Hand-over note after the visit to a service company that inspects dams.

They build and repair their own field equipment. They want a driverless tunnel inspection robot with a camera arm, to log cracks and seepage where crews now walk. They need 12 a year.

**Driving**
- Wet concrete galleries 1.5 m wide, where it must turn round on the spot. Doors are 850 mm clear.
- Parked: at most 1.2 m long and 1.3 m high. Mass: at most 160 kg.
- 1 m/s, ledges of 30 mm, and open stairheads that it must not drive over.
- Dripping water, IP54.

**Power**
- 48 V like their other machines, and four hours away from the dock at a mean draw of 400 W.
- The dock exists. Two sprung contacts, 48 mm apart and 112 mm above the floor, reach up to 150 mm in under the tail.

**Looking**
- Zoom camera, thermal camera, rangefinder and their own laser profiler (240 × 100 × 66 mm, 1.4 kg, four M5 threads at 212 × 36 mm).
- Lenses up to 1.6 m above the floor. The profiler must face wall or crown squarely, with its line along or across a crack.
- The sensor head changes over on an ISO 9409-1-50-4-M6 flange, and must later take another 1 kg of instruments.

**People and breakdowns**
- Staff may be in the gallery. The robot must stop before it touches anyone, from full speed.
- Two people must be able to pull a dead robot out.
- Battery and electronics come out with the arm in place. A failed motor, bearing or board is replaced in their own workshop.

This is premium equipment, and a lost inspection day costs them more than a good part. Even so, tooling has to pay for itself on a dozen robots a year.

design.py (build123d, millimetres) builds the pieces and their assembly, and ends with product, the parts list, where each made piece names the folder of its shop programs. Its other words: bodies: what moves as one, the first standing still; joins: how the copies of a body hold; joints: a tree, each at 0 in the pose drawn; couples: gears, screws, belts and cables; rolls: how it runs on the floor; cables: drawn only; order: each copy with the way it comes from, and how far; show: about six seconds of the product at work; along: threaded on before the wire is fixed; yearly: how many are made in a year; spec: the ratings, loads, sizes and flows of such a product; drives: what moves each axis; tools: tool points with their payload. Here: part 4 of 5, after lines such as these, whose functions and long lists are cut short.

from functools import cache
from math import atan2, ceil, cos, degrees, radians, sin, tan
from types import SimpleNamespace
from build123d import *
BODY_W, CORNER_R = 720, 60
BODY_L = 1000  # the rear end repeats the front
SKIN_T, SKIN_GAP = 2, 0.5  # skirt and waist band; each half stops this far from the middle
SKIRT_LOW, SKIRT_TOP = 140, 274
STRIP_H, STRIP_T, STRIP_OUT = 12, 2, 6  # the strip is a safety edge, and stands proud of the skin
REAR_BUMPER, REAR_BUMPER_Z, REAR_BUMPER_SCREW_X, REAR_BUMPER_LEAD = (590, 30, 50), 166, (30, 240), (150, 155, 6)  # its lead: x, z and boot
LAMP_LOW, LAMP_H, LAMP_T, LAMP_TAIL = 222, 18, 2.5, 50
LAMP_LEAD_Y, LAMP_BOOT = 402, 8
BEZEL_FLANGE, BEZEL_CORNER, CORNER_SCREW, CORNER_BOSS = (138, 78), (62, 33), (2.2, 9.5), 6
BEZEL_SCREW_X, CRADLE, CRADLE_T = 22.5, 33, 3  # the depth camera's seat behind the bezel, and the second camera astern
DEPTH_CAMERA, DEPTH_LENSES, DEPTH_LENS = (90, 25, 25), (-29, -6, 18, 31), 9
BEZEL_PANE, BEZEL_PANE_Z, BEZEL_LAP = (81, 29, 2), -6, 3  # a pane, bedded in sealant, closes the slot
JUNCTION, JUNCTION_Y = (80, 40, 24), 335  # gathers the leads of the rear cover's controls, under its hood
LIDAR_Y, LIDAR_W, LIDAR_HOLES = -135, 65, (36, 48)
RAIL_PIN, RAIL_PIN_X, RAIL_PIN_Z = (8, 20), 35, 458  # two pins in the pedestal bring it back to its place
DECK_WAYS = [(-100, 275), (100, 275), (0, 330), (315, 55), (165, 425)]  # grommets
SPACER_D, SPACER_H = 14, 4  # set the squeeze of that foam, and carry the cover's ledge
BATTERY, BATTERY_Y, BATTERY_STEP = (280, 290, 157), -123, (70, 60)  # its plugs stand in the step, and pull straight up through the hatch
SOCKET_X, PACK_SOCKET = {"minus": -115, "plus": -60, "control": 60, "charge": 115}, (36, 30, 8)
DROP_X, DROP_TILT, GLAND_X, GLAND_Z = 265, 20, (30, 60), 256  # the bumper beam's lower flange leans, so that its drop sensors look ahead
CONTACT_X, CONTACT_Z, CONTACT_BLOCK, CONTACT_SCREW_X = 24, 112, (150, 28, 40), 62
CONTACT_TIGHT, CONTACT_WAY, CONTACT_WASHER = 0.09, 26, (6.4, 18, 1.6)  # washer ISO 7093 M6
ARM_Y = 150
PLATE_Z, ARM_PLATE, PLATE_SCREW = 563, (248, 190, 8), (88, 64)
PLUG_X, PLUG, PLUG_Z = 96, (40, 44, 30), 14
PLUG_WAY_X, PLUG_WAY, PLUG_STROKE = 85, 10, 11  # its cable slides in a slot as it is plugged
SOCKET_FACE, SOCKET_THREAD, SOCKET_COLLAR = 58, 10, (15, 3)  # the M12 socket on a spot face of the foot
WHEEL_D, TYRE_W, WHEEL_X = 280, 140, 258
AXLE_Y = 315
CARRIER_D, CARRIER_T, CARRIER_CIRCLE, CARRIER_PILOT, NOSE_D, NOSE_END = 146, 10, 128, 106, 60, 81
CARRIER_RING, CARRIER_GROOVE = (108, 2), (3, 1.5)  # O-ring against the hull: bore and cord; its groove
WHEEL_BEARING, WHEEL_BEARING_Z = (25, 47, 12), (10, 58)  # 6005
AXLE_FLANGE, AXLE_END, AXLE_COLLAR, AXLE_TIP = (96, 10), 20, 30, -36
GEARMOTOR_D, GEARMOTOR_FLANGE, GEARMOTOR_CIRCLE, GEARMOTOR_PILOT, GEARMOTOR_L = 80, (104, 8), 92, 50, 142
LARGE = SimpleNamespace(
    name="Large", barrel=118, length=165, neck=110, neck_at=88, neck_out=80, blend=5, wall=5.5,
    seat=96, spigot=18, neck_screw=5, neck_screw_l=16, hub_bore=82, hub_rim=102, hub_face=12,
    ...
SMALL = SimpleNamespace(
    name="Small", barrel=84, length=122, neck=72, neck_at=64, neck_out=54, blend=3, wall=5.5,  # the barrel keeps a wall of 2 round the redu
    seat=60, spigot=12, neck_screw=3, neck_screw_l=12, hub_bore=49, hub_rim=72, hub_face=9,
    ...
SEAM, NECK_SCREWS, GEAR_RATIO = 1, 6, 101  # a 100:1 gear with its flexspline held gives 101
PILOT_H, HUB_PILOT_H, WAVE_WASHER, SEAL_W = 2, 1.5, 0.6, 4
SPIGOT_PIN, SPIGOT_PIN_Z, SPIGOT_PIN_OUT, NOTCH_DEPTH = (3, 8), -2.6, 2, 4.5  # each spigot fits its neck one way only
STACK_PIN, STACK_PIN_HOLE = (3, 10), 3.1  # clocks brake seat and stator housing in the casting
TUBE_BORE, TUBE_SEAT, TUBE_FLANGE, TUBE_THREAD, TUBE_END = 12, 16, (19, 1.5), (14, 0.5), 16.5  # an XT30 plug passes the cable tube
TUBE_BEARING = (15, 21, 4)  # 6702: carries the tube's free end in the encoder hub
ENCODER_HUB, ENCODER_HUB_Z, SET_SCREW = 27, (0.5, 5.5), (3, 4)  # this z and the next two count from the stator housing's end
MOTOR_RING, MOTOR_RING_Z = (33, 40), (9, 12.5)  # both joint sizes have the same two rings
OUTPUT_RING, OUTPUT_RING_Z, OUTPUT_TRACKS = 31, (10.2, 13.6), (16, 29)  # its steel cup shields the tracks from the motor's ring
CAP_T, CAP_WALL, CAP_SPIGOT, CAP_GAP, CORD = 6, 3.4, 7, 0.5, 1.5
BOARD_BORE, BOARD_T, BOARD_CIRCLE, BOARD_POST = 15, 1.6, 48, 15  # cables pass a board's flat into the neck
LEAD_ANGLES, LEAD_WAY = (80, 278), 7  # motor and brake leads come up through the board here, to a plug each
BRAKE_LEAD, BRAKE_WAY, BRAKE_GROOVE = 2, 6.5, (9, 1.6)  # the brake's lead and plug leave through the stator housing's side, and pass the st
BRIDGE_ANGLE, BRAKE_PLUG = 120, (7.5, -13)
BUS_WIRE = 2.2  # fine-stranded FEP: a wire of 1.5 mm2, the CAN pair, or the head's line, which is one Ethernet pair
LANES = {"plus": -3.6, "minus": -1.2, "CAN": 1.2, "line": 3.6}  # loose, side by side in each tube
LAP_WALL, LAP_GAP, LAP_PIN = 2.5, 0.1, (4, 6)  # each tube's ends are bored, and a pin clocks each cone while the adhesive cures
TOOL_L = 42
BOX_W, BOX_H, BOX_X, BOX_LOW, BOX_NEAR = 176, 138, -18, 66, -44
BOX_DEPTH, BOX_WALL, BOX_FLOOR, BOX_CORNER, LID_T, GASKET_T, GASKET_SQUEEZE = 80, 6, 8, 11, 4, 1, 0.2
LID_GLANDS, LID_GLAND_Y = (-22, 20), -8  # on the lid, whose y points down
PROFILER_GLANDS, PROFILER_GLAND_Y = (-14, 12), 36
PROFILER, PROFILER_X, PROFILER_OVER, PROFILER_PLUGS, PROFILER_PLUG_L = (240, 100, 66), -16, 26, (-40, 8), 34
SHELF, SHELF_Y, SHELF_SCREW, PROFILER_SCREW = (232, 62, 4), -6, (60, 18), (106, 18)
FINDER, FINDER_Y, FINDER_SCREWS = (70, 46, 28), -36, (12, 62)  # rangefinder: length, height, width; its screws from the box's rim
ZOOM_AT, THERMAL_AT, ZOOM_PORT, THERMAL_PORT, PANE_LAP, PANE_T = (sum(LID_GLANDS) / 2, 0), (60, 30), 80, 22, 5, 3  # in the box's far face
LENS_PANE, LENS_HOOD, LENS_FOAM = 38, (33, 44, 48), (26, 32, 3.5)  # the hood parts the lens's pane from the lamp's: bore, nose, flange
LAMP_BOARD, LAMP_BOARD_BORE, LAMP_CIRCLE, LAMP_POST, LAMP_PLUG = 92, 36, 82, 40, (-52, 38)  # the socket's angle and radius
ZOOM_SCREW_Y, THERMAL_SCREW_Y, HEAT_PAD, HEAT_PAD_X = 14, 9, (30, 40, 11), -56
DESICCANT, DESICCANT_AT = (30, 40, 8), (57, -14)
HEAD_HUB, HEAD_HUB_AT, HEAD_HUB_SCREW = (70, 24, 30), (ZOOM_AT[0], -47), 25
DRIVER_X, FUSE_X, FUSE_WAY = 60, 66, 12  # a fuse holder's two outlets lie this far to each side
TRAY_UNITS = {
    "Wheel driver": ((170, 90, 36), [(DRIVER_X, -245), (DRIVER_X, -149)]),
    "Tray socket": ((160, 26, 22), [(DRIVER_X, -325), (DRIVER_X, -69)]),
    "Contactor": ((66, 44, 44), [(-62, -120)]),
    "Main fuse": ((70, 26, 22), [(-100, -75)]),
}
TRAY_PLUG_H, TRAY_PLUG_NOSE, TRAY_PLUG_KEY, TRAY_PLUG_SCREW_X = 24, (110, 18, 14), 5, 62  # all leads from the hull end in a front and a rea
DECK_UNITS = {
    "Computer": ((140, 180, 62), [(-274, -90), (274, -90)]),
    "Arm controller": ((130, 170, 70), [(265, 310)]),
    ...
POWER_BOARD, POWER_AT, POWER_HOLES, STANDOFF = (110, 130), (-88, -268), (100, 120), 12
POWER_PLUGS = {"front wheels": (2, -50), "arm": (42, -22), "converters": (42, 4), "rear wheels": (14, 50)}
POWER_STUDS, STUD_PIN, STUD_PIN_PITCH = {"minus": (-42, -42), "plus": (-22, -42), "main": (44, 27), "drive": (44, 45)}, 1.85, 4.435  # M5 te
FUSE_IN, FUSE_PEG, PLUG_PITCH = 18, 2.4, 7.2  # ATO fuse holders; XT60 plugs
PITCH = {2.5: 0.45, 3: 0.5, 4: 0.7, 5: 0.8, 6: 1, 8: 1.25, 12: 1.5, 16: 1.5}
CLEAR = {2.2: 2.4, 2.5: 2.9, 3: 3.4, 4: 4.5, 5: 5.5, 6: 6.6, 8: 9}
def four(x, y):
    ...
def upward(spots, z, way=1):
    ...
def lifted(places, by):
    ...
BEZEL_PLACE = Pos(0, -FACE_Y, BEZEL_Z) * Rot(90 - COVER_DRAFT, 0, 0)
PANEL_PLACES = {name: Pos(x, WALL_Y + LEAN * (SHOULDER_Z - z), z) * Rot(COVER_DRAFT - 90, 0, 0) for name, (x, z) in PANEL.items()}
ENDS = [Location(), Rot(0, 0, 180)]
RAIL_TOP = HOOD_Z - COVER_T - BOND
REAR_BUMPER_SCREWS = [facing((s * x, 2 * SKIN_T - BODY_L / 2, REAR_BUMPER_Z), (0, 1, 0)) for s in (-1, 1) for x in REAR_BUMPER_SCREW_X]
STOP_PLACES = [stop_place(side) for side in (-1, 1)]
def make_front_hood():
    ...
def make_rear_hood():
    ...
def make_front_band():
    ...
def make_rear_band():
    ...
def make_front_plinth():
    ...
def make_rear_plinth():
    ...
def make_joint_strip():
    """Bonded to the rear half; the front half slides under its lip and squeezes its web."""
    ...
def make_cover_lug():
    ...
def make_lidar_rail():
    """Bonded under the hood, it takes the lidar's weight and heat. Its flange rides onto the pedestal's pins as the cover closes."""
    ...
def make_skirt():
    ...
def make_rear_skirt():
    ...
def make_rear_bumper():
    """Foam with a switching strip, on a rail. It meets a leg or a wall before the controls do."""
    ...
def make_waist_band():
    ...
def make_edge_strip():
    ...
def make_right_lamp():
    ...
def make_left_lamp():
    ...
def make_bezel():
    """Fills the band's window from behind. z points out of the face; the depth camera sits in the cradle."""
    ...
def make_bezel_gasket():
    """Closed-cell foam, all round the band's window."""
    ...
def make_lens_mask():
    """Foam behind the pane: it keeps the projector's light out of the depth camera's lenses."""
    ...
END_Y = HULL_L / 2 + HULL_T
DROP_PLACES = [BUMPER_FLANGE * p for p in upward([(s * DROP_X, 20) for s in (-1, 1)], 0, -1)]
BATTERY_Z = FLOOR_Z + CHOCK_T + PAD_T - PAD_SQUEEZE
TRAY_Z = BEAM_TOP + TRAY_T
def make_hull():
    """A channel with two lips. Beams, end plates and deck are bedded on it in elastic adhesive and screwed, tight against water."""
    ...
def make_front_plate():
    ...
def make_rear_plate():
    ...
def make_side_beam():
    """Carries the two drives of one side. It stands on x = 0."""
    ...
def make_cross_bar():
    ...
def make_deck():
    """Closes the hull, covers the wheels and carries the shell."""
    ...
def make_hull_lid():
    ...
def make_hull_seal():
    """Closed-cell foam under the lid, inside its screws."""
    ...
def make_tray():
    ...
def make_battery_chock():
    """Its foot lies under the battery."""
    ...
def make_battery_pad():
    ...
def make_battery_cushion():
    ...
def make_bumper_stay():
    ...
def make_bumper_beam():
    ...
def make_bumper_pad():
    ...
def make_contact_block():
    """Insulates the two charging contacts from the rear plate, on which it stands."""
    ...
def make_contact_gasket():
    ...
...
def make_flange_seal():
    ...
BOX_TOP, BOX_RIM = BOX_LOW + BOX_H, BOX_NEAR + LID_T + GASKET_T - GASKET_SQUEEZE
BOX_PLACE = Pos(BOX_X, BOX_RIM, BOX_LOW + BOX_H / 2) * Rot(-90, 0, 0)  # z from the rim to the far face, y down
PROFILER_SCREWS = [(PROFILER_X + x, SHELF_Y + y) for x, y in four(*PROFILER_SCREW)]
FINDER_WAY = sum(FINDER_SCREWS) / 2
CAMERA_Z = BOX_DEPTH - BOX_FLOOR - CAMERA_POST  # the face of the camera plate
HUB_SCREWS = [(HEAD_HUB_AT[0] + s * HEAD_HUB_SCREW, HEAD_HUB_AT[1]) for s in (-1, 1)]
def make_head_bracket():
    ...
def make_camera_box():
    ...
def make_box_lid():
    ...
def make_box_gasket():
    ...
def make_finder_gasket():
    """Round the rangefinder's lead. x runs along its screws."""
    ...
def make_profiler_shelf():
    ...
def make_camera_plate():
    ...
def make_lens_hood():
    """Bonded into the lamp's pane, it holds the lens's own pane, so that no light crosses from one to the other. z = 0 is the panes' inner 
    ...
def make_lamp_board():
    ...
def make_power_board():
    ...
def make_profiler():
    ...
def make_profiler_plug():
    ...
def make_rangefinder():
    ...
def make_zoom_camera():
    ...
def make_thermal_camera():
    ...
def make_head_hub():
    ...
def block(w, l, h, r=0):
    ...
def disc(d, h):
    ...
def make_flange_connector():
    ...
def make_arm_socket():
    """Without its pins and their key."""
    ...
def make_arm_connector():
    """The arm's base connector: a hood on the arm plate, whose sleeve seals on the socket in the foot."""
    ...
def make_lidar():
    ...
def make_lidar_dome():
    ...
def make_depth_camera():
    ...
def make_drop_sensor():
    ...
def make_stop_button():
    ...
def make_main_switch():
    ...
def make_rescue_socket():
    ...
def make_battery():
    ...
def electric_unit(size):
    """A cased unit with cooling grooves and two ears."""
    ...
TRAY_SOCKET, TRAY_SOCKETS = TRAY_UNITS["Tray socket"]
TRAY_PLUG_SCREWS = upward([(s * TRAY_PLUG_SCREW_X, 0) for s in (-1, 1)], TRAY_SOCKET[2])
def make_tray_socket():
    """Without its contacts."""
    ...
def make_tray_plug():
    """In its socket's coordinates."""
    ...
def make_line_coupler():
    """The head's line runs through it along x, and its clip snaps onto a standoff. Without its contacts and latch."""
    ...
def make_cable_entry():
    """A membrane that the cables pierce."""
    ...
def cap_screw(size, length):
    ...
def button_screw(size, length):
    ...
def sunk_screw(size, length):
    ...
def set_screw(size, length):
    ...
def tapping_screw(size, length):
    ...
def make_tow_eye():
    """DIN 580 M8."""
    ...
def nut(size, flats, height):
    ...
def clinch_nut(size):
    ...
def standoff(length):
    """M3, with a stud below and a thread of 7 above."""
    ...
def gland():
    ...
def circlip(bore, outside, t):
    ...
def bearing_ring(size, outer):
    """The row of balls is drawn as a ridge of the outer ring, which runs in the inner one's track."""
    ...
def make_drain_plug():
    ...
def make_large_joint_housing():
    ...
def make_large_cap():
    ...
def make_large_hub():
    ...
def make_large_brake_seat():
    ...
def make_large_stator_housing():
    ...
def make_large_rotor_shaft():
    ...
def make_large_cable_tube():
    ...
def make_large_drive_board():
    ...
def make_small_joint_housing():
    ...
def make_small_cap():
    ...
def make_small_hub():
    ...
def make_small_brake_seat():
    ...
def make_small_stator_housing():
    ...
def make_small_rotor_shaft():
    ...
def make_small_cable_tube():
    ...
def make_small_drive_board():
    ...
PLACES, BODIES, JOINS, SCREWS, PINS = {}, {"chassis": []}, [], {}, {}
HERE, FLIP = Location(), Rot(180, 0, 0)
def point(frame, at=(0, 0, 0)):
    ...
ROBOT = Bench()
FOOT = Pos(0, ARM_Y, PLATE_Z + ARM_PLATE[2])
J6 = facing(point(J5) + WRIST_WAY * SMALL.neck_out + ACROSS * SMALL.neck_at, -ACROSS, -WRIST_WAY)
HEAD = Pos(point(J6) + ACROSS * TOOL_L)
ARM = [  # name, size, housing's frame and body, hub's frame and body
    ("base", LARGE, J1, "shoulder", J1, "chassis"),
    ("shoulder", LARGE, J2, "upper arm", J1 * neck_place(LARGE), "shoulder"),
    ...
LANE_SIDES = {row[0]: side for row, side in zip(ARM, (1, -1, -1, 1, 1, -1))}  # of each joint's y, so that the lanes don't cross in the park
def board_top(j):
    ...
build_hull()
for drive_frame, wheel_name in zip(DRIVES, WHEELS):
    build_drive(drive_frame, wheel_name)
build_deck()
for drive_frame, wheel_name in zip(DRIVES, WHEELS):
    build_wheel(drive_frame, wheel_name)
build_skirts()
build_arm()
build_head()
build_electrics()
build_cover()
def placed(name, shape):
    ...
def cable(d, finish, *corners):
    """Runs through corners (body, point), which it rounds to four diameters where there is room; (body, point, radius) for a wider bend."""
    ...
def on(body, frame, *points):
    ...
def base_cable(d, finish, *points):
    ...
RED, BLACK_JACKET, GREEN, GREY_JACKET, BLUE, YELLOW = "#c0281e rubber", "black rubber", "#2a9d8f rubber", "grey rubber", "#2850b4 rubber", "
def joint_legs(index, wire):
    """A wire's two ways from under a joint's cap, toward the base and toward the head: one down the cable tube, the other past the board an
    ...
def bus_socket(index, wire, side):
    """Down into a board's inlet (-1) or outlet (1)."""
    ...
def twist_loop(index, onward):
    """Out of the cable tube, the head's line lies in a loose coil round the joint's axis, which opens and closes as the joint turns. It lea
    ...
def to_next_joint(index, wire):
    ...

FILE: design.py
def motor_leads(j, frame, body):
    """Three phases through the stator housing's end, and the brake's pair through its side; all pass the board, and go down into their plugs."""
    top, r, (u, pitch), out = board_top(j), min(j.way_r, j.board / 2 - 1.5), j.motor_plug, []
    for k in (-1, 0, 1):
        v = -k * (j.lead + 0.1)
        high = top + j.post - 2 * j.lead - v
        rise = on(body, frame * Rot(0, 0, LEAD_ANGLES[0]), (j.lead_r, v, j.stator_z[1] + 1.5 * (j is LARGE)), (j.lead_r, v, j.cup_end + 3), (r, v, top - 3), (r, v, high))
        out.append(cable(j.lead, RED, *rise, *on(body, frame * Rot(0, 0, BRIDGE_ANGLE), (u, k * pitch, high), (u, k * pitch, top))))
    groove, way = j.cup / 2 - BRAKE_GROOVE[1] + BRAKE_LEAD / 2 + 0.5, brake_way(j).position.Z
    rise = on(body, frame * Rot(0, 0, LEAD_ANGLES[1]), (j.brake[0] / 2 - 4, 0, j.seat_end + PILOT_H + j.brake[1]), (groove, 0, way), (groove, 0, rear_bearing_z(j) + 6), (r, 0, top - 6), (r, 0, top + 10))
    return out + [cable(BRAKE_LEAD, BLACK_JACKET, *rise, *on(body, frame, (*BRAKE_PLUG, top + 10), (*BRAKE_PLUG, top)))]


def arm_cables():
    """Each length reaches from one cap to the next, and is plugged as the links are joined: 48 V and CAN on the boards, the head's line in the couplers."""
    out, colours = [], {"plus": RED, "minus": BLACK_JACKET, "CAN": GREY_JACKET, "line": GREEN}
    for wire, colour in colours.items():
        lane, is_line = LANES[wire], wire == "line"
        plug = lambda index, side: [] if is_line else bus_socket(index, wire, side)
        foot = on("chassis", FOOT, (SOCKET_FACE - SOCKET_THREAD, lane, PLUG_Z), (LARGE.coil if is_line else 0, lane, PLUG_Z))
        flange = on("head", J6, *[(0, LANE_SIDES["head roll"] * lane, z) for z in (-22, 3 - TOOL_L)])
        if is_line:
            foot, flange = foot[:1] + twist_loop(0, foot[1])[::-1], twist_loop(5, flange[0]) + flange[1:]
        out.append(cable(BUS_WIRE, colour, *foot, *joint_legs(0, wire)[0][::-1], *plug(0, -1)))
        out += [cable(BUS_WIRE, colour, *plug(i, 1)[::-1], *to_next_joint(i, wire), *plug(i + 1, -1)) for i in range(5)]
        if wire != "CAN":
            out.append(cable(BUS_WIRE, colour, *plug(5, 1)[::-1], *joint_legs(5, wire)[1], *flange))
    return out + [lead for _, j, frame, body, _, _ in ARM for lead in motor_leads(j, frame, body)]


def head_cables():
    """Each lead runs in one size from its plug through a gland and the camera plate to the hub."""
    box, out = (lambda *points: on("head", HEAD * BOX_PLACE, *points)), []
    (middle, hub_y), half, hub = HEAD_HUB_AT, HEAD_HUB[0] / 2, HEAD_HUB_AT[1] + HEAD_HUB[1] / 2
    for side, colour, x, nose, plug, low in zip((-1, 1), (BLACK_JACKET, GREEN), LID_GLANDS, (14, 24), PROFILER_PLUGS, PROFILER_GLANDS):
        out.append(cable(6, colour, *on("head", HEAD, (nose, -11, 0), (nose, -88, 0)), *box((x, LID_GLAND_Y, -54), (x, LID_GLAND_Y, 27), (x, hub, 27))))
        y, tail, past = BOX_NEAR - PROFILER_OVER + 11, BOX_TOP + SHELF[2] - PROFILER_PLUG_L, middle + side * 28
        out.append(cable(5, colour, *on("head", HEAD, (plug, y, tail), (plug, y, tail - 8)),
                         *box((middle + side * 6, -14, -26), (low, 12, -43), (low, PROFILER_GLAND_Y, -43), (low, PROFILER_GLAND_Y, 36), (past, 19, 36), (past, hub, 36))))
    lamp = tuple(point(Pos(*ZOOM_AT) * Rot(0, 0, LAMP_PLUG[0]), (LAMP_PLUG[1], 0, 0)))[:2]
    return out + [cable(2, BLACK_JACKET, *box(*points)) for points in (
        [(middle, hub, 30), (middle, -21, 30)],  # zoom camera
        [(middle + half, hub_y, 30), (THERMAL_AT[0], hub_y, 30), (THERMAL_AT[0], THERMAL_AT[1] - 14, 30)],
        [(6, hub, 35), (6, hub + 8, 35), (*lamp, 35), (*lamp, CAMERA_Z + LAMP_POST)],
        [(-BOX_W / 2, FINDER_Y, FINDER_WAY), (-62, FINDER_Y, FINDER_WAY), (-48, hub_y, 35), (middle - half, hub_y, 35)])]


def rise(way, dx, dy, low=255, high=330):
    """Up through a grommet in the deck."""
    x, y = DECK_WAYS[way][0] + dx, DECK_WAYS[way][1] + dy
    return (x, y, low), (x, y, high)


def into_pack(name, z, dx=0):
    """From this height down into one of the battery's sockets."""
    x, y = SOCKET_X[name] + dx, BATTERY_Y + (BATTERY[1] - BATTERY_STEP[0]) / 2
    return (x, y, z), (x, y, BATTERY_Z + BATTERY[2] - BATTERY_STEP[1] + PACK_SOCKET[2])


UPPER_ROW, LOWER_ROW = [TRAY_Z + TRAY_SOCKET[2] + TRAY_PLUG_H * share for share in (0.75, 0.25)]


def from_plug(end, x, z, run=110):
    """Straight out of the tray's front (-1) or rear (1) plug."""
    y = TRAY_SOCKETS[end > 0][1] + end * TRAY_SOCKET[1] / 2
    return (x, y, z), (x, y + end * run, z)


def tray_cables():
    """These are wired on the bench, and come out with the tray."""
    board = TRAY_Z + STANDOFF + BOARD_T

    def plug(name, high, dx=0):
        x, y = POWER_AT[0] + POWER_PLUGS[name][0] + dx, POWER_AT[1] + POWER_PLUGS[name][1]
        return (x, y, board), (x, y, high)

    def stud(name):
        return POWER_AT[0] + POWER_STUDS[name][0], POWER_AT[1] + POWER_STUDS[name][1], board + 6

    plus, minus = stud("plus")[0], stud("minus")[0]
    out = [base_cable(6.5, RED, (-85, -62, 250), *into_pack("plus", 250)),  # 10 mm2, by way of the main fuse
           base_cable(6.5, RED, (plus, -88, 250), (plus, -130, 250), (plus, -200, 280), (plus, -270, 280), stud("plus")),
           base_cable(6.5, BLACK_JACKET, stud("minus"), (minus, -270, 280), (minus, -80, 280), *into_pack("minus", 280)),
           base_cable(6.5, RED, stud("main"), (-30, -224, 260), (-30, -192, 262), (-50, -165, 264), (-50, -142, 264)),
           base_cable(6.5, RED, stud("drive"), (-48, -198, 262), (-72, -168, 264), (-72, -142, 264)),
           base_cable(7, BLACK_JACKET, *plug("arm", 280), (-32, -255, 280), (-32, -150, 280), (-32, -69, 250), (-8, -69, 250)),
           base_cable(4, BLACK_JACKET, *plug("converters", 269), (-21, -244, 269), (-21, -78, 257), (-8, -78, 257)),
           base_cable(3, YELLOW, (-50, -98, 256), (-50, -61, 256), (-8, -61, 256))]  # the contactor's coil
    for side, colour, high, x in ((-1, RED, 295, 12), (1, BLACK_JACKET, 288, 0)):  # 4 mm2 to each wheel driver
        dx = side * PLUG_PITCH / 2
        out += [base_cable(4.2, colour, *plug("front wheels", high, dx), (-30, -312, high), (x, -276, high), (x, -276, 271)),
                base_cable(4.2, colour, *plug("rear wheels", high, dx), (x, -180, high), (x, -180, 271))]
    for end, (_, y), (_, driver) in zip((-1, 1), TRAY_SOCKETS, TRAY_UNITS["Wheel driver"][1]):  # from each driver to its socket: two motors, and the signals
        span = driver + end * TRAY_UNITS["Wheel driver"][0][1] / 2, y - end * TRAY_SOCKET[1] / 2
        out += [base_cable(7, colour, *[(DRIVER_X + dx, at, 250) for at in span]) for dx, colour in ((-40, BLACK_JACKET), (0, GREY_JACKET), (40, BLACK_JACKET))]
    return out + [base_cable(4, colour, (133, -215, z), (147, -215, z), (147, -179, z), (133, -179, z)) for colour, z in ((GREY_JACKET, 250), (YELLOW, 262))]  # CAN and stop circuit


def power_cables():
    out = [base_cable(7, BLACK_JACKET, *from_plug(1, 110, LOWER_ROW), *rise(1, 4, 9, LOWER_ROW), (160, 300, 330), (212, 300, 330)),
           base_cable(8, BLACK_JACKET, (222, 225, 358), (222, 180, 358), (PLUG_WAY_X, ARM_Y, 450), (PLUG_WAY_X, ARM_Y, PLATE_Z + ARM_PLATE[2] + GASKET_T))]
    for side, colour in ((-1, RED), (1, BLACK_JACKET)):  # from the charging contacts, to each converter, and from there in 2 x 2.5 mm2 to its fuses
        out += [base_cable(4.2, colour, (-side * CONTACT_X, END_Y - 4.1, CONTACT_Z), (-side * CONTACT_X, 372, CONTACT_Z), (-side * CONTACT_X, 372, 198), (SOCKET_X["charge"] - side * 8, 290 - side * 8, 198), *into_pack("charge", 205, -side * 8)),
                base_cable(4, BLACK_JACKET, *from_plug(1, 42 + 4 * side, UPPER_ROW), *rise(2, 6 * side, 0, 274, 314), (24 * side, 381, 314)),
                base_cable(8, RED, (side * FUSE_X, 381, 308), (side * FUSE_X, 356, 308))]
    inner, outer = FUSE_X - FUSE_WAY, FUSE_X + FUSE_WAY
    return out + [base_cable(4, RED, *points) for points in (  # 2 x 0.75 mm2
        [(-inner, 330, 305), (-inner, 290, 305), (60, 238, 305), (196, 238, 305), (196, 142, 305), (217, 142, 305)],  # 24 V: relay, switch
        [(-outer, 330, 308), (-outer, 310, 308), (-160, 300, 308), (-186, 240, 318), (-186, 176, 318), (-215, 176, 318)],
        [(outer, 330, 311), (outer, 310, 311), (150, 300, 318), (188, 240, 338), (188, 30, 338), (240, 24, 338), (240, 0, 338)],  # 12 V: computers
        [(inner, 330, 311), (inner, 308, 311), (0, 296, 338), (-190, 250, 338), (-190, 40, 338), (-250, 30, 338), (-250, 0, 338)])]


def wheel_cables():
    """Motors, encoders, drop sensors and corner lamps, each to the tray's plug at its own end."""
    def motor(x, end, r, high):
        """Slants down onto a gearmotor's front."""
        return [(x, end * AXLE_Y - u, WHEEL_D / 2 + u) for u in (high, r * cos(radians(45)))]

    out, lamp = [], LAMP_LOW + LAMP_H / 2
    tail, past = [point(DROP_PLACES[0], (0, 0, -up)) for up in (30, 45)]  # out of a drop sensor's upper end
    for end, side, power, encoder, drop, light in ((-1, -1, 8, 20, 5, 14), (-1, 1, 76, 44, 60, 30), (1, -1, 8, 22, 8, 18), (1, 1, 50, 36, 66, 56)):  # x where each leaves the plug
        x, y = (lambda v: side * v), (lambda v: end * v)
        if end < 0:  # over the tray's edge
            to_motor, to_encoder = [*from_plug(end, power, LOWER_ROW, 24), (power, -374, 220)][:3 - (side > 0)], [*from_plug(end, encoder, LOWER_ROW, 16), (encoder, -354, 222)]
        else:
            to_motor, to_encoder = from_plug(end, power, LOWER_ROW), from_plug(end, encoder, LOWER_ROW)
        to_drop, to_lamp = (from_plug(end, at, UPPER_ROW, run if end < 0 else 110)[::-1] for at, run in ((drop, 11), (light, 19)))
        out += [base_cable(7, BLACK_JACKET, *to_motor, *motor(x(72), end, GEARMOTOR_D / 2, 65)),
                base_cable(4, GREY_JACKET, *to_encoder, *motor(x(20), end, GEARMOTOR_D / 2 - 12, 48)),
                base_cable(3.5, BLACK_JACKET, (x(DROP_X), y(-tail.Y), tail.Z), (x(DROP_X), y(-past.Y), past.Z), (x(150), y(452), 205), (x(130), y(440), GLAND_Z), (x(GLAND_X[1]), y(438), GLAND_Z), (x(GLAND_X[1]), y(372), GLAND_Z), *to_drop),
                base_cable(3, BLACK_JACKET, (x(BODY_W / 2 - 2 * SKIN_T - 1), y(LAMP_LEAD_Y), lamp), (x(342), y(LAMP_LEAD_Y), lamp), (x(342), y(446), lamp), (x(300), y(470), 250), (x(GLAND_X[0]), y(470), GLAND_Z),
                           (x(GLAND_X[0]), y(377), GLAND_Z), *to_lamp)]
    return out


def data_cables():
    """The front half's two leads lie in a loop each: it slides 200, and their plugs on the deck then stand in the gap. The rear camera's loop lets that half come right off."""
    front, rear = [[tuple(point(end * BEZEL_PLACE, (x, 0, DEPTH_CAMERA[2] / 2 - CRADLE))) for x in (DEPTH_CAMERA[0] / 2, 72)] for end in ENDS]
    return [base_cable(3.5, GREY_JACKET, *from_plug(1, 28, UPPER_ROW), (0, 150, 286), (-80, 220, 280), *rise(0, 8, -6, 270), (-178, 240, 330), (-178, 30, 330), (-232, 24, 330), (-232, 0, 330)),
            base_cable(5, BLUE, (-262, 188, 312), (-262, 285, 312)), base_cable(5, BLUE, (-280, 112, 312), (-280, 0, 312)),
            base_cable(5, BLUE, (-226, 112, 320), (-226, 62, 320), (-140, 72, 428), (125, 72, 428), (260, 50, 345), (260, 0, 345)),
            base_cable(5, BLUE, (-240, 188, 322), (-240, 250, 322), (-190, 276, 322), (-150, 360, 322), (212, 360, 322)),
            base_cable(5, BLUE, (0, LIDAR_Y, RAIL_TOP), (0, LIDAR_Y, 400), (-200, -20, 390), (-200, 200, 385), (-262, 200, 380), (-262, 70, 372), (-262, 70, 318), (-262, 112, 318)),
            base_cable(4, BLACK_JACKET, *front, (240, -260, 385), (240, 120, 385), (290, 120, 380), (290, 40, 350), (290, 0, 350)),
            base_cable(4, BLACK_JACKET, *rear, (-72, 400, 350), (-170, 290, 350), (-225, 240, 350), (-225, 440, 340), (-290, 440, 340), (-290, 40, 350), (-290, 0, 350))]


def safety_cables():
    """The yellow ones are the safety relay's. The rear cover's controls are wired to its junction on the bench; the trunk from there is plugged with that half still off, and falls into its loop."""
    def control(place, dx=0):
        return [tuple(point(place, (dx, 0, z))) for z in (-45, -66)]

    def relay(x, z, y=190):
        return (x, y, z), (x, 152.5, z)

    def junction(x):
        return (x, JUNCTION_Y + JUNCTION[1] / 2 + 22, box), (x, JUNCTION_Y + JUNCTION[1] / 2, box)

    edge, (x, z, _), box = BODY_W / 2 - 2 * SKIN_T - STRIP_T, REAR_BUMPER_LEAD, RAIL_TOP - JUNCTION[2] + 8
    key, release, rescue = PANEL_PLACES.values()
    down = lambda dx, dy, low, x, z: [*rise(1, dx, dy, low, z), (196, 232 + dy, z), (200, 204, z), *relay(x, z, 198)]
    return [base_cable(3, BLACK_JACKET, *into_pack("control", 215)[::-1], (SOCKET_X["control"], 120, 215), *down(8, -2, 240, 250, 330)),  # the key wakes the pack
            base_cable(4, BLACK_JACKET, *control(rescue, -4), *control(release, -4)[::-1])] + [base_cable(d, YELLOW, *points) for d, *points in (
        *((4, *control(at), (side * 120, 376, 420), *junction(side * 30)) for side, at in zip((-1, 1), STOP_PLACES)),
        (4, *control(key), (10, 392, 420), *junction(10)), (4, *control(release, 4), (-10, 392, 420), *junction(-10)),
        (9, (-JUNCTION[0] / 2, JUNCTION_Y, box), (-140, JUNCTION_Y, box), (-140, 240, 362), (-50, 240, 362), (-20, 420, 345), (70, 420, 345), (100, 250, 385), (268, 215, 380), *relay(268, 345, 190)),  # trunk
        (3, (284, 424, 327), (284, 424, 378), (284, 230, 378), *relay(284, 340)),  # radio stop
        (3, (x, BODY_L / 2 - 2 * SKIN_T - 1, z), (x, 450, z - 15), *rise(4, 0, 0, z, 348), (198, 340, 348), (198, 214, 346), *relay(236, 338, 195)),  # rear bumper
        *((3, (edge, 20 * end, SKIRT_LOW + 3), (325, 20 * end, SKIRT_LOW + 3), *rise(3, 0, 6 * end, 250, 325), (280 + 6 * end, 85, 325), (280 + 6 * end, 107.5, 325)) for end in (-1, 1)),
        (3, (-222, 0, 346), (-222, 80, 346), (226, 80, 346), (226, 107.5, 346)), (3, (250, 0, 312), (250, 107.5, 312)),  # each computer's "way clear"
        (4, *relay(275, 320, 225)),  # arm controller
        (3, *from_plug(1, 96, UPPER_ROW), *down(-2, -10, 274, 226, 315)),  # contactor
        (4, *from_plug(1, 86, UPPER_ROW), *down(-10, -5, 274, 238, 322)))]  # both wheel drivers


if __name__ == "__main__":
    assembly = Compound(children=[
        *placed("Hull", make_hull()),  # Hull
        *placed("Battery chock", make_battery_chock()),  # Battery chock
        *placed("Clinch nut M5", clinch_nut(5)),  # Clinch nut M5
        *placed("Drain plug", make_drain_plug()),  # Drain plug
        *placed("Side beam", make_side_beam()),  # Side beam
        *placed("Cap screw M8x16 with thread lock", cap_screw(8, 16)),  # Cap screw M8x16 with thread lock
        *placed("Cross bar", make_cross_bar()),  # Cross bar
        *placed("Front plate", make_front_plate()),  # Front plate
        *placed("Clinch nut M6", clinch_nut(6)),  # Clinch nut M6
        *placed("Button screw M5x12 with nylon locking patch", button_screw(5, 12)),  # Button screw M5x12 with nylon locking patch
        *placed("Rear plate", make_rear_plate()),  # Rear plate
        *placed("Tow eye", make_tow_eye()),  # Tow eye
        *placed("Nut M8 with thread lock", nut(8, 13, 6.8)),  # Nut M8 with thread lock
        *placed("Cable gland", gland()),  # Cable gland
        *placed("Contact gasket", make_contact_gasket()),  # Contact gasket
        *placed("Contact block", make_contact_block()),  # Contact block
        *placed("Charging contact", make_charging_contact()),  # Charging contact
        *placed("Contact washer", ring(*CONTACT_WASHER[:2], 0, CONTACT_WASHER[2], 0.1)),  # Contact washer
        *placed("Button screw M6x12 with nylon locking patch", button_screw(6, 12)),  # Button screw M6x12 with nylon locking patch
        *placed("Cap screw M5x35 with thread lock", cap_screw(5, 35)),  # Cap screw M5x35 with thread lock
        *placed("Wheel carrier", make_wheel_carrier()),  # Wheel carrier
        *placed("Wheel bearing outer", bearing_ring(WHEEL_BEARING, True)),  # Wheel bearing outer
        *placed("Wheel bearing inner", bearing_ring(WHEEL_BEARING, False)),  # Wheel bearing inner
        *placed("Bearing spacer", make_bearing_spacer()),  # Bearing spacer
        *placed("Bore circlip", circlip(42, BORE_GROOVE[0] - 0.1, 1.75)),  # Bore circlip
        *placed("Axle seal", lip_seal(AXLE_COLLAR, WHEEL_BEARING[1], NOSE_END - 8, NOSE_END - 1)),  # Axle seal
        *placed("Axle", make_axle()),  # Axle
        *placed("Shaft circlip", circlip(SHAFT_GROOVE[0] + 0.1, 30, 1.2)),  # Shaft circlip
        *placed("Axle key", make_axle_key()),  # Axle key
        *placed("Gearmotor", make_gearmotor()),  # Gearmotor
        *placed("Gearmotor output", make_gearmotor_output()),  # Gearmotor output
        *placed("Cap screw M5x16 with thread lock", cap_screw(5, 16)),  # Cap screw M5x16 with thread lock
        *placed("Carrier O-ring", o_ring(*CARRIER_RING)),  # Carrier O-ring
        *placed("Cap screw M8x25 with thread lock", cap_screw(8, 25)),  # Cap screw M8x25 with thread lock
        *placed("Deck", make_deck()),  # Deck
        *placed("Cover lug", make_cover_lug()),  # Cover lug
        *placed("Spacer", ring(CLEAR[6], SPACER_D, 0, SPACER_H)),  # Spacer
        *placed("Cable entry", make_cable_entry()),  # Cable entry
        *placed("Clinch nut M4", clinch_nut(4)),  # Clinch nut M4
        *placed("Computer", electric_unit(DECK_UNITS["Computer"][0])),  # Computer
        *placed("Arm controller", electric_unit(DECK_UNITS["Arm controller"][0])),  # Arm controller
        *placed("Network switch", electric_unit(DECK_UNITS["Network switch"][0])),  # Network switch
        *placed("Radio router", electric_unit(DECK_UNITS["Radio router"][0])),  # Radio router
        *placed("Safety relay", electric_unit(DECK_UNITS["Safety relay"][0])),  # Safety relay
        *placed("Radio stop", electric_unit(DECK_UNITS["Radio stop"][0])),  # Radio stop
        *placed("Converter", electric_unit(DECK_UNITS["Converter"][0])),  # Converter
        *placed("Fuse holder", electric_unit(DECK_UNITS["Fuse holder"][0])),  # Fuse holder
        *placed("Button screw M4x8 with nylon locking patch", button_screw(4, 8)),  # Button screw M4x8 with nylon locking patch
        *placed("Button screw M5x10 with nylon locking patch", button_screw(5, 10)),  # Button screw M5x10 with nylon locking patch
        *placed("Pedestal base", make_pedestal_base()),  # Pedestal base
        *placed("Pedestal post", make_pedestal_post()),  # Pedestal post
        *placed("Pedestal gusset", make_pedestal_gusset()),  # Pedestal gusset
        *placed("Pedestal top", make_pedestal_top()),  # Pedestal top
        *placed("Dowel pin 8x20", disc(*RAIL_PIN)),  # Dowel pin 8x20
        *placed("Lock nut M8", nut(8, 13, 9.2)),  # Lock nut M8
        *placed("Tyre", make_tyre()),  # Tyre
        *placed("Rim half", make_rim_half()),  # Rim half
        *placed("Clamp ring", make_clamp_ring()),  # Clamp ring
        *placed("Cap screw M8x20 with thread lock", cap_screw(8, 20)),  # Cap screw M8x20 with thread lock
        *placed("Bumper stay", make_bumper_stay()),  # Bumper stay
        *placed("Bumper beam", make_bumper_beam()),  # Bumper beam
        *placed("Sensor nut", nut(12, 18, 6)),  # Sensor nut
        *placed("Drop sensor", make_drop_sensor()),  # Drop sensor
        *placed("Bumper pad", make_bumper_pad()),  # Bumper pad
        *placed("Skirt", make_skirt()),  # Skirt
        *placed("Edge strip", make_edge_strip()),  # Edge strip
        *placed("Right lamp", make_right_lamp()),  # Right lamp
        *placed("Left lamp", make_left_lamp()),  # Left lamp
        *placed("Waist band", make_waist_band()),  # Waist band
        *placed("Rear skirt", make_rear_skirt()),  # Rear skirt
        *placed("Rear bumper", make_rear_bumper()),  # Rear bumper
        *placed("Large brake seat", make_large_brake_seat()),  # Large brake seat
        *placed("Large bearing outer", bearing_ring(LARGE.bearing, True)),  # Large bearing outer
        *placed("Large bearing inner", bearing_ring(LARGE.bearing, False)),  # Large bearing inner
        *placed("Large brake", brake(LARGE)),  # Large brake
        *placed("Large brake disc", brake_disc(LARGE)),  # Large brake disc
        *placed("Cap screw M3x20 with thread lock", cap_screw(3, 20)),  # Cap screw M3x20 with thread lock
        *placed("Large rotor shaft", make_large_rotor_shaft()),  # Large rotor shaft
        *placed("Large rotor", rotor(LARGE)),  # Large rotor
        *placed("Large stator housing", make_large_stator_housing()),  # Large stator housing
        *placed("Large wave washer", ring(LARGE.bearing[1] - 5, LARGE.bearing[1] - 0.6, 0, WAVE_WASHER, 0.1)),  # Large wave washer
        *placed("Large stator", stator(LARGE)),  # Large stator
        *placed("Large input seal", lip_seal(LARGE.bearing[0], LARGE.input_seal, 0, SEAL_W)),  # Large input seal
        *placed("Dowel pin 3x10", disc(*STACK_PIN)),  # Dowel pin 3x10
        *placed("Encoder hub", make_encoder_hub()),  # Encoder hub
        *placed("Tube bearing outer", bearing_ring(TUBE_BEARING, True)),  # Tube bearing outer
        *placed("Tube bearing inner", bearing_ring(TUBE_BEARING, False)),  # Tube bearing inner
        *placed("Motor encoder ring", ring(*MOTOR_RING, *MOTOR_RING_Z, 0.1)),  # Motor encoder ring
        *placed("Set screw M3x4 with thread lock", set_screw(*SET_SCREW)),  # Set screw M3x4 with thread lock
        *placed("Standoff M3x15", standoff(15)),  # Standoff M3x15
        *placed("Standoff M3x12", standoff(12)),  # Standoff M3x12
        *placed("Board heat pad", make_board_heat_pad()),  # Board heat pad
        *placed("Large joint housing", make_large_joint_housing()),  # Large joint housing
        *placed("Large reducer", reducer(LARGE)),  # Large reducer
        *placed("Large reducer output", reducer_output(LARGE)),  # Large reducer output
        *placed("Large wave generator", wave_generator(LARGE)),  # Large wave generator
        *placed("Cap screw M4x40 with thread lock", cap_screw(4, 40)),  # Cap screw M4x40 with thread lock
        *placed("Large lip seal", lip_seal(LARGE.hub_rim, LARGE.gear, SEAM + 1, SEAM + 5)),  # Large lip seal
        *placed("Large hub", make_large_hub()),  # Large hub
        *placed("Large cable tube", make_large_cable_tube()),  # Large cable tube
        *placed("Large spigot O-ring", o_ring(LARGE.seat - 2.5, CORD)),  # Large spigot O-ring
        *placed("Cap screw M4x16 with thread lock", cap_screw(4, 16)),  # Cap screw M4x16 with thread lock
        *placed("Dowel pin 4x12", disc(*LARGE.hub_pin)),  # Dowel pin 4x12
        *placed("Dowel pin 3x8", disc(*SPIGOT_PIN)),  # Dowel pin 3x8
        *placed("Output encoder ring", ring(TUBE_THREAD[0], OUTPUT_RING, *OUTPUT_RING_Z, 0.1)),  # Output encoder ring
        *placed("Large drive board", make_large_drive_board()),  # Large drive board
        *placed("Standoff M3x40", standoff(40)),  # Standoff M3x40
        *placed("Line coupler", make_line_coupler()),  # Line coupler
        *placed("Large cap", make_large_cap()),  # Large cap
        *placed("Large O-ring", o_ring(LARGE.cap_seat - 2.5, CORD)),  # Large O-ring
        *placed("Sunk screw M3x8 with thread lock", sunk_screw(3, 8)),  # Sunk screw M3x8 with thread lock
        *placed("Small brake seat", make_small_brake_seat()),  # Small brake seat
        *placed("Small bearing outer", bearing_ring(SMALL.bearing, True)),  # Small bearing outer
        *placed("Small bearing inner", bearing_ring(SMALL.bearing, False)),  # Small bearing inner
        *placed("Small brake", brake(SMALL)),  # Small brake
        *placed("Small brake disc", brake_disc(SMALL)),  # Small brake disc
        *placed("Cap screw M2.5x16 with thread lock", cap_screw(2.5, 16)),  # Cap screw M2.5x16 with thread lock
        *placed("Small rotor shaft", make_small_rotor_shaft()),  # Small rotor shaft
        *placed("Small rotor", rotor(SMALL)),  # Small rotor
        *placed("Small stator housing", make_small_stator_housing()),  # Small stator housing
        *placed("Small wave washer", ring(SMALL.bearing[1] - 4, SMALL.bearing[1] - 0.6, 0, WAVE_WASHER, 0.1)),  # Small wave washer
        *placed("Small stator", stator(SMALL)),  # Small stator
        *placed("Small input seal", lip_seal(SMALL.bearing[0], SMALL.input_seal, 0, SEAL_W)),  # Small input seal
        *placed("Small joint housing", make_small_joint_housing()),  # Small joint housing
        *placed("Small reducer", reducer(SMALL)),  # Small reducer
        *placed("Small reducer output", reducer_output(SMALL)),  # Small reducer output
        *placed("Small wave generator", wave_generator(SMALL)),  # Small wave generator
        *placed("Cap screw M3x30 with thread lock", cap_screw(3, 30)),  # Cap screw M3x30 with thread lock
        *placed("Small lip seal", lip_seal(SMALL.hub_rim, SMALL.gear, SEAM + 1, SEAM + 5)),  # Small lip seal
        *placed("Small hub", make_small_hub()),  # Small hub
        *placed("Small cable tube", make_small_cable_tube()),  # Small cable tube
        *placed("Small spigot O-ring", o_ring(SMALL.seat - 2.5, CORD)),  # Small spigot O-ring
        *placed("Cap screw M3x12 with thread lock", cap_screw(3, 12)),  # Cap screw M3x12 with thread lock
        *placed("Small drive board", make_small_drive_board()),  # Small drive board
        *placed("Standoff M3x26", standoff(26)),  # Standoff M3x26
        *placed("Small cap", make_small_cap()),  # Small cap
        *placed("Small O-ring", o_ring(SMALL.cap_seat - 2.5, CORD)),  # Small O-ring
        *placed("Arm plate", make_arm_plate()),  # Arm plate
        *placed("Plinth seal", make_plinth_seal()),  # Plinth seal

        *placed("Sunk screw M6x16 with thread lock", sunk_screw(6, 16)),  # Sunk screw M6x16 with thread lock
        *placed("Foot", make_foot()),  # Foot
        *placed("Arm socket", make_arm_socket()),  # Arm socket
        *placed("Connector gasket", make_connector_gasket()),  # Connector gasket
        *placed("Sunk screw M5x20 with thread lock", sunk_screw(5, 20)),  # Sunk screw M5x20 with thread lock
        *placed("Arm connector", make_arm_connector()),  # Arm connector
        *placed("Cap screw M4x30 with thread lock", cap_screw(4, 30)),  # Cap screw M4x30 with thread lock
        *placed("Sunk screw M5x16 with thread lock", sunk_screw(5, 16)),  # Sunk screw M5x16 with thread lock
        *placed("Upper arm cone", make_upper_arm_cone()),  # Upper arm cone
        *placed("Upper arm tube", make_upper_arm_tube()),  # Upper arm tube
        *placed("Dowel pin 4x6", disc(*LAP_PIN)),  # Dowel pin 4x6
        *placed("Elbow", make_elbow()),  # Elbow
        *placed("Forearm cone", make_forearm_cone()),  # Forearm cone
        *placed("Forearm tube", make_forearm_tube()),  # Forearm tube
        *placed("Wrist cone", make_wrist_cone()),  # Wrist cone
        *placed("Tool flange", make_tool_flange()),  # Tool flange
        *placed("Sunk screw M3x12 with thread lock", sunk_screw(3, 12)),  # Sunk screw M3x12 with thread lock
        *placed("Camera box", make_camera_box()),  # Camera box
        *placed("Lens hood", make_lens_hood()),  # Lens hood
        *placed("Lamp window", ring(LENS_HOOD[1], ZOOM_PORT + 2 * PANE_LAP, 0, PANE_T, 0.1)),  # Lamp window
        *placed("Camera window", disc(LENS_PANE, PANE_T)),  # Camera window
        *placed("Lens seal", ring(*LENS_FOAM[:2], 0, LENS_FOAM[2], 0.1)),  # Lens seal
        *placed("Thermal window", disc(THERMAL_PORT + 2 * PANE_LAP, PANE_T)),  # Thermal window
        *placed("Standoff M3x60", standoff(60)),  # Standoff M3x60
        *placed("Camera plate", make_camera_plate()),  # Camera plate
        *placed("Zoom camera", make_zoom_camera()),  # Zoom camera
        *placed("Thermal camera", make_thermal_camera()),  # Thermal camera
        *placed("Head hub", make_head_hub()),  # Head hub
        *placed("Button screw M3x8 with nylon locking patch", button_screw(3, 8)),  # Button screw M3x8 with nylon locking patch
        *placed("Lamp board", make_lamp_board()),  # Lamp board
        *placed("Button screw M3x6 with nylon locking patch", button_screw(3, 6)),  # Button screw M3x6 with nylon locking patch
        *placed("Heat pad", block(*HEAT_PAD)),  # Heat pad
        *placed("Desiccant", block(*DESICCANT, 4)),  # Desiccant
        *placed("Box gasket", make_box_gasket()),  # Box gasket
        *placed("Box lid", make_box_lid()),  # Box lid
        *placed("Profiler gland", gland()),  # Profiler gland
        *placed("Button screw M3x10 with nylon locking patch", button_screw(3, 10)),  # Button screw M3x10 with nylon locking patch
        *placed("Profiler shelf", make_profiler_shelf()),  # Profiler shelf
        *placed("Sunk screw M4x10 with thread lock", sunk_screw(4, 10)),  # Sunk screw M4x10 with thread lock
        *placed("Laser profiler", make_profiler()),  # Laser profiler
        *placed("Profiler plug", make_profiler_plug()),  # Profiler plug
        *placed("Finder gasket", make_finder_gasket()),  # Finder gasket
        *placed("Rangefinder", make_rangefinder()),  # Rangefinder
        *placed("Cap screw M4x25 with thread lock", cap_screw(4, 25)),  # Cap screw M4x25 with thread lock
        *placed("Head bracket", make_head_bracket()),  # Head bracket
        *placed("Flange pin", disc(6, 16)),  # Flange pin
        *placed("Flange connector", make_flange_connector()),  # Flange connector
        *placed("Flange seal", make_flange_seal()),  # Flange seal
        *placed("Cap screw M6x16 with thread lock", cap_screw(6, 16)),  # Cap screw M6x16 with thread lock
        *placed("Battery pad", make_battery_pad()),  # Battery pad
        *placed("Battery", make_battery()),  # Battery
        *placed("Tray", make_tray()),  # Tray
        *placed("Wheel driver", electric_unit(TRAY_UNITS["Wheel driver"][0])),  # Wheel driver
        *placed("Tray socket", make_tray_socket()),  # Tray socket
        *placed("Tray plug", make_tray_plug()),  # Tray plug
        *placed("Contactor", electric_unit(TRAY_UNITS["Contactor"][0])),  # Contactor
        *placed("Main fuse", electric_unit(TRAY_UNITS["Main fuse"][0])),  # Main fuse
        *placed("Power board", make_power_board()),  # Power board
        *placed("Battery cushion", make_battery_cushion()),  # Battery cushion
        *placed("Cap screw M5x12 with thread lock", cap_screw(5, 12)),  # Cap screw M5x12 with thread lock
        *placed("Hull lid", make_hull_lid()),  # Hull lid
        *placed("Hull seal", make_hull_seal()),  # Hull seal
        *placed("Button screw M5x16 with nylon locking patch", button_screw(5, 16)),  # Button screw M5x16 with nylon locking patch
        *placed("Rear band", make_rear_band()),  # Rear band
        *placed("Rear hood", make_rear_hood()),  # Rear hood
        *placed("Rear plinth", make_rear_plinth()),  # Rear plinth
        *placed("Joint strip", make_joint_strip()),  # Joint strip
        *placed("Panel junction", block(*JUNCTION, 4)),  # Panel junction
        *placed("Stop button", make_stop_button()),  # Stop button
        *placed("Panel nut", nut(22, 27, 5)),  # Panel nut
        *placed("Main switch", make_main_switch()),  # Main switch
        *placed("Brake release", make_main_switch()),  # Brake release
        *placed("Rescue socket", make_rescue_socket()),  # Rescue socket
        *placed("Front band", make_front_band()),  # Front band
        *placed("Front hood", make_front_hood()),  # Front hood
        *placed("Front plinth", make_front_plinth()),  # Front plinth
        *placed("Bezel", make_bezel()),  # Bezel
        *placed("Depth camera", make_depth_camera()),  # Depth camera
        *placed("Lens mask", make_lens_mask()),  # Lens mask
        *placed("Bezel window", block(*BEZEL_PANE, 2)),  # Bezel window
        *placed("Bezel gasket", make_bezel_gasket()),  # Bezel gasket
        *placed("Bezel screw", tapping_screw(*CORNER_SCREW)),  # Bezel screw
        *placed("Lidar rail", make_lidar_rail()),  # Lidar rail
        *placed("Lidar", make_lidar()),  # Lidar
        *placed("Lidar window", make_lidar_dome()),  # Lidar window
    ])


def threads(places, size, depth, male=False, pitch=None):
    return [{"male": male, "d": size, "pitch": pitch or PITCH[size], "from": list(point(p)), "to": list(point(p, (0, 0, -depth)))} for p in places]


def made(name, material, finish):
    return {name: {"folder": name.lower().replace(" ", "_"), "material": material, "finish": finish}}


def bought(name, what, finish, grams, material="aluminium 6061-T6", **more):
    return {name: {"bought": what, "finish": finish, "material": material, "grams": grams, **more}}


ALU, SHEET, STEEL = "aluminium 6061-T6", "aluminium 5052-H32", "mild steel S235"
ANODISED = "black anodised"
WHITE, GREY, BLACK, BARE, DARK = "#e4e5e8 paint", "#6c7076 paint", "#202124 paint", "aluminium", "#2b2c30 plastic"
GEARMOTOR = "wheel gearmotor 39 N m: flat brushless servo motor 48 V 400 W, planetary gearbox 35:1, spring-applied brake, encoder"
LIDAR = "dome lidar scanner 360 degrees with inertial unit, 24 V 6.5 W"


def sealed_bearing(name, number, size, grams):
    what = f"thin ball bearing {number}, sealed, {size[0]} x {size[1]} x {size[2]}"
    return {**bought(f"{name} outer", what, "steel", 0.6 * grams, "bearing steel 100Cr6"), **bought(f"{name} inner", what, "steel", 0.4 * grams, "bearing steel 100Cr6")}


def joint_pieces(j, size, motor, holding, grams):
    n, gear = j.name, f"strain wave reducer size {size}, 100:1, hollow, with crossed roller bearing"
    stop = f"spring-applied brake 24 V, {holding} N m, with floating disc"
    return {
        **made(f"{n} joint housing", "aluminium A356", BLACK), **made(f"{n} cap", ALU, ANODISED), **made(f"{n} hub", ALU, ANODISED), **made(f"{n} drive board", "FR4", "green plastic"),
        **made(f"{n} brake seat", ALU, BARE), **made(f"{n} stator housing", ALU, BARE), **made(f"{n} rotor shaft", "alloy steel 42CrMo4", "blackened steel"), **made(f"{n} cable tube", ALU, BARE),
        **bought(f"{n} reducer", gear, "steel", grams[0], "bearing steel 100Cr6"),
        **bought(f"{n} reducer output", gear, "steel", grams[1], "bearing steel 100Cr6", threads=threads(hub_screws(j, j.hub_face), j.screw, j.out_thread)),
        **bought(f"{n} wave generator", gear, "steel", grams[2], "bearing steel 100Cr6"),
        **bought(f"{n} stator", motor, "copper", grams[3], "electrical steel M270-35A"), **bought(f"{n} rotor", motor, "steel", grams[4], STEEL),
        **bought(f"{n} brake", stop, "blackened steel", grams[5], STEEL), **bought(f"{n} brake disc", stop, "steel", grams[6], STEEL),
        **bought(f"{n} wave washer", f"wave washer for a {j.bearing[1]} mm bearing, 1.2 high when free", "steel", grams[7], "spring steel", flexible=True),
        **bought(f"{n} lip seal", f"shaft seal {j.hub_rim} x {j.gear} x {SEAL_W}", "black rubber", 6, "rubber NBR"),
        **bought(f"{n} input seal", f"shaft seal {j.bearing[0]} x {j.input_seal} x {SEAL_W}", "black rubber", 2, "rubber NBR"),
        f"{n} O-ring": {"bought": f"ORING {j.cap_seat - 2.5}x{CORD}", "material": "rubber NBR"},
        f"{n} spigot O-ring": {"bought": f"ORING {j.seat - 2.5}x{CORD}", "material": "rubber NBR"},
    }


UNITS = {  # what each is sold as, grams. The cover only shelters the deck, so the units there are sealed ones
    "Wheel driver": ("two-axis brushless servo driver 48 V 2 x 25 A with two-channel safe torque off, safe brake outputs, two 24 V lamp outputs and a 24 V brake release input, CAN", 750),
    "Converter": ("potted DC converter 48 V to 12 or 24 V, 240 W, IP67", 320),
    "Contactor": ("DC contactor 48 V 80 A, coil 24 V, with precharge and mirror contact", 280),
    "Computer": ("fanless computer 12 V 35 W, IP65", 1900),
    "Arm controller": ("arm controller 48 V 20 A with brake chopper, safe torque off, a single-pair Ethernet port and a 24 V brake release input, IP54", 1500),
    "Network switch": ("Ethernet switch 24 V 5 W, 8 ports that pass 24 V on, each fused, IP67", 380),
    "Radio router": ("WLAN and 5G router with inner antennas, 24 V 6 W, IP65", 320),
    "Safety relay": ("two-channel safety relay 24 V for three stop circuits and three safety edges, with monitored reset, IP65", 260),
    "Radio stop": ("radio emergency stop receiver 24 V 2 W, two channels, IP65, sold with its hand transmitter", 220),
    "Main fuse": ("bolt-down MIDI fuse 58 V 60 A in a covered holder for 150 A", 70),
    "Fuse holder": ("two-way blade fuse holder 32 V 30 A with a common return, IP67, with two 5 A mini fuses", 50),
}

PIECES = {
    **made("Front hood", "ABS", WHITE), **made("Front band", "ABS", GREY), **made("Front plinth", "ABS", GREY), **made("Bezel", "PA12", "#7c8084 paint"),
    **made("Rear hood", "ABS", WHITE), **made("Rear band", "ABS", GREY), **made("Rear plinth", "ABS", GREY), **made("Cover lug", SHEET, BARE),
    **made("Bezel gasket", "foam", "black rubber"), **made("Lens mask", "foam", "black rubber"),
    **made("Waist band", SHEET, WHITE), **made("Skirt", SHEET, GREY), **made("Rear skirt", SHEET, GREY), **made("Lidar rail", SHEET, BARE),
    **made("Hull", SHEET, WHITE), **made("Front plate", SHEET, WHITE), **made("Rear plate", SHEET, WHITE), **made("Side beam", ALU, BARE), **made("Cross bar", ALU, BARE),
    **made("Deck", SHEET, BARE), **made("Tray", SHEET, BARE), **made("Hull lid", SHEET, BARE), **made("Hull seal", "foam", "black rubber"),
    **made("Battery chock", SHEET, WHITE), **made("Battery pad", "rubber EPDM", "black rubber"), **made("Battery cushion", "foam", "black rubber"),
    **made("Bumper stay", STEEL, "zinc steel"), **made("Bumper beam", STEEL, "zinc steel"), **made("Bumper pad", "rubber EPDM", "black rubber"),
    **made("Contact block", "acetal (POM)", "black plastic"), **made("Charging contact", "brass C360", "nickel"), **made("Contact gasket", "rubber EPDM", "black rubber"),
    **made("Pedestal base", STEEL, BLACK), **made("Pedestal post", STEEL, BLACK), **made("Pedestal gusset", STEEL, BLACK), **made("Pedestal top", STEEL, BLACK),
    **made("Arm plate", ALU, ANODISED), **made("Plinth seal", "foam", "black rubber"), **made("Connector gasket", "rubber EPDM", "black rubber"), **made("Clamp ring", STEEL, "zinc steel"),
    **made("Wheel carrier", ALU, ANODISED), **made("Bearing spacer", ALU, BARE), **made("Axle", "steel C45", "zinc steel"), **made("Rim half", SHEET, BLACK),
    **made("Foot", ALU, ANODISED), **made("Elbow", "aluminium A356", BLACK), **made("Tool flange", ALU, ANODISED),
    **made("Upper arm cone", ALU, ANODISED), **made("Forearm cone", ALU, ANODISED), **made("Wrist cone", ALU, ANODISED),
    **made("Upper arm tube", ALU, ANODISED), **made("Forearm tube", ALU, ANODISED),
    **made("Head bracket", SHEET, BLACK), **made("Camera box", ALU, BLACK), **made("Box lid", SHEET, BLACK), **made("Box gasket", "rubber EPDM", "black rubber"),
    **made("Profiler shelf", SHEET, BLACK), **made("Camera plate", SHEET, BARE), **made("Finder gasket", "rubber EPDM", "black rubber"), **made("Flange seal", "foam", "black rubber"),
    **made("Lens hood", ALU, ANODISED), **made("Encoder hub", ALU, BARE), **made("Power board", "FR4", "green plastic"), **made("Lamp board", "FR4", "white plastic"),
    **joint_pieces(LARGE, "25, high-torque series", "frameless brushless servo motor 85 mm, 48 V 480 W, 1.8 N m", 2, (560, 550, 210, 520, 170, 260, 40, 1)),
    **joint_pieces(SMALL, "17, short series", "frameless brushless servo motor 50 mm, 48 V 120 W, 0.3 N m", 0.4, (190, 170, 65, 120, 30, 85, 16, 0.5)),
    "Large bearing outer": {"bought": "BEARING 6805"}, "Large bearing inner": {"bought": "BEARING 6805"},
    **sealed_bearing("Small bearing", 6704, SMALL.bearing, 6), **sealed_bearing("Tube bearing", 6702, TUBE_BEARING, 3.5),
    **bought("Motor encoder ring", f"multipole magnetic encoder ring {MOTOR_RING[0]} x {MOTOR_RING[1]}, motor side", DARK, 6),
    **bought("Output encoder ring", f"absolute magnetic encoder ring {OUTPUT_TRACKS[1]} mm, two nonius tracks in a steel cup with a thread M14 x 0.5, output side", DARK, 12, STEEL,
             threads=threads([Pos(0, 0, OUTPUT_RING_Z[1])], TUBE_THREAD[0], 2.5, pitch=TUBE_THREAD[1])),
    "Set screw M3x4 with thread lock": {"bought": "ISO4026 M3x4"}, **{name: {"bought": standard} for name, standard in PINS.items()},
    **bought("Gearmotor", GEARMOTOR, "#303236 paint", 2900), **bought("Gearmotor output", GEARMOTOR, "steel", 200, "alloy steel 42CrMo4"),
    **bought("Tyre", "foam-filled block tread tyre 280 x 140 for a 6 inch split rim", "#1c1c1c rubber", 3000, "rubber NR"),
    "Wheel bearing outer": {"bought": "BEARING 6005"}, "Wheel bearing inner": {"bought": "BEARING 6005"},
    **bought("Bore circlip", "circlip DIN 472 47", "blackened steel", 7, "spring steel", flexible=True),
    **bought("Shaft circlip", "circlip DIN 471 25", "blackened steel", 2, "spring steel", flexible=True),
    **bought("Axle seal", "shaft seal 30 x 47 x 7", "black rubber", 10, "rubber NBR"), **bought("Axle key", "parallel key DIN 6885 A 6 x 6 x 25", "steel", 7, "steel C45"),
    **bought("Battery", "LiFePO4 battery pack 48 V 40 Ah with two recessed handles, protection, management, thermistor and a fused charge port that stays dead off the dock", "#28508c plastic", 18000),
    **{name: bought(name, what, "#4a4d52 paint", grams)[name] for name, (what, grams) in UNITS.items()},
    **bought("Head hub", "five-port Ethernet switch module with a single-pair uplink and DC converters, fused 48 V in, 24 V, 12 V and 5 V out, and a switched 24 V outlet", "black plastic", 50, threads=threads(upward(HUB_SCREWS, 0, -1), 3, 7)),
    **bought("Lidar", LIDAR, "#b4b4b0 paint", 235, threads=threads(upward(four(LIDAR_HOLES[0] / 2, LIDAR_HOLES[1] / 2), 0, -1), 3, 7)),
    **bought("Lidar window", LIDAR, "#16243c plastic", 30, "PC"),
    **bought("Depth camera", "stereo depth camera 90 x 25 x 25, USB 5 V 2 W", "#1a1a1a plastic", 72, threads=threads(upward([(s * BEZEL_SCREW_X, 0) for s in (-1, 1)], 0, -1), 3, 6)),
    **bought("Bezel window", "hard-coated, anti-reflection window 81 x 29 x 2", "clear", 6, "PC"),
    **bought("Tray socket", "keyed modular socket for power and signals, 48 V 25 A, with flying leads", "#4a4d52 paint", 140, threads=threads(TRAY_PLUG_SCREWS, 4, 9)),
    **bought("Tray plug", "keyed modular plug for power and signals, 48 V 25 A, in a hood with side entry and cable grips", "#4a4d52 paint", 150),
    **bought("Panel junction", "passive junction box, 48 V 6 A, four M12 inputs and a keyed 19-pole trunk socket, IP67", "black plastic", 90, "ABS"),
    **bought("Line coupler", "latching shielded coupler for single-pair Ethernet, on a clip for a 5.5 standoff", "black plastic", 1, "PA6"),
    **bought("Drop sensor", "optical drop sensor M12, 24 V 0.5 W", "steel", 25, "stainless steel 304", threads=threads([HERE], 12, 30, True, 1)),
    **bought("Stop button", "emergency stop button 22 mm, two break contacts, 24 V 3 A", "#c0281e plastic", 60, "PA6", threads=threads([HERE], 22, 14, True, 1.5)),
    **bought("Main switch", "key switch 22 mm, off, on and reset, 48 V 3 A", "black plastic", 55, "PA6", threads=threads([HERE], 22, 14, True, 1.5)),
    **bought("Brake release", "selector switch 22 mm, wheels, off and arm, spring return, 24 V 6 A", "yellow plastic", 50, "PA6", threads=threads([HERE], 22, 14, True, 1.5)),
    **bought("Rescue socket", "capped panel socket 22 mm for an outside supply, 24 V 6 A", "black plastic", 35, "PA6", threads=threads([HERE], 22, 14, True, 1.5)),
    **bought("Rear bumper", "foam safety bumper 590 x 30 x 50 on a rail, switching 24 V 10 mA, 35 overtravel", "black rubber", 420, "foam", threads=threads(lifted(REAR_BUMPER_SCREWS, -SKIN_T), 5, 10)),
    **bought("Tow eye", "eye bolt DIN 580 M8", "zinc steel", 55, "steel C45", threads=threads([HERE], 8, 13, True)),
    **bought("Panel nut", "panel nut M22 x 1.5", "black plastic", 3, "PA6", threads=threads([Pos(0, 0, 5)], 22, 5, False, 1.5)),
    **bought("Right lamp", "flexible LED light strip 24 V 2 W, right", "#d8d8cc plastic", 9, "silicone"), **bought("Left lamp", "flexible LED light strip 24 V 2 W, left", "#d8d8cc plastic", 9, "silicone"),
    **bought("Edge strip", "pressure-sensitive safety edge, clip-on profile for 2 mm sheet, switching 24 V 10 mA", "#2848b4 rubber", 170, "rubber EPDM"),
    **bought("Joint strip", "T-section joint profile 14 wide, for 3 mm sheet", "#c4c6ca rubber", 16, "rubber EPDM"),
    **bought("Contact washer", "wide washer ISO 7093 M6", "brass", 3, "brass C260"),
    "Carrier O-ring": {"bought": f"ORING {CARRIER_RING[0]}x{CARRIER_RING[1]}", "material": "rubber NBR"},
    **bought("Cable entry", "membrane cable entry grommet for a 40 mm hole", "black rubber", 8, "rubber EPDM"),
    **bought("Spacer", "spacer 6.6 x 14 x 4", "aluminium", 1),
    **bought("Drain plug", "screw plug M12 x 1.5 with sealing ring and breather membrane", "steel", 12, "stainless steel 304", threads=threads([HERE], 12, 6, True)),
    **bought("Arm connector", "locking hybrid connector in a hood, two poles for 48 V 16 A and two shielded pairs, IP65", "black plastic", 120),
    **bought("Arm socket", "hybrid panel socket M12, two poles for 48 V 16 A and two shielded pairs, with sealing ring and flying leads", "nickel", 18, "brass C360", threads=threads([HERE], 12, SOCKET_THREAD, True)),
    **bought("Flange connector", "two-way feed-through connector M16, plugged on both sides, 48 V 4 A and Ethernet", "steel", 45, "stainless steel 304", threads=threads([HERE], 16, 9, True)),
    **bought("Laser profiler", "laser line profile sensor, class 2, 24 V 11 W", "#7d868e paint", 1400, threads=threads(upward(PROFILER_SCREWS, 0, -1), 5, 10)
             + threads(upward([(x, BOX_NEAR - PROFILER_OVER + 11) for x in PROFILER_PLUGS], 0, -1), 12, 10, pitch=1)),
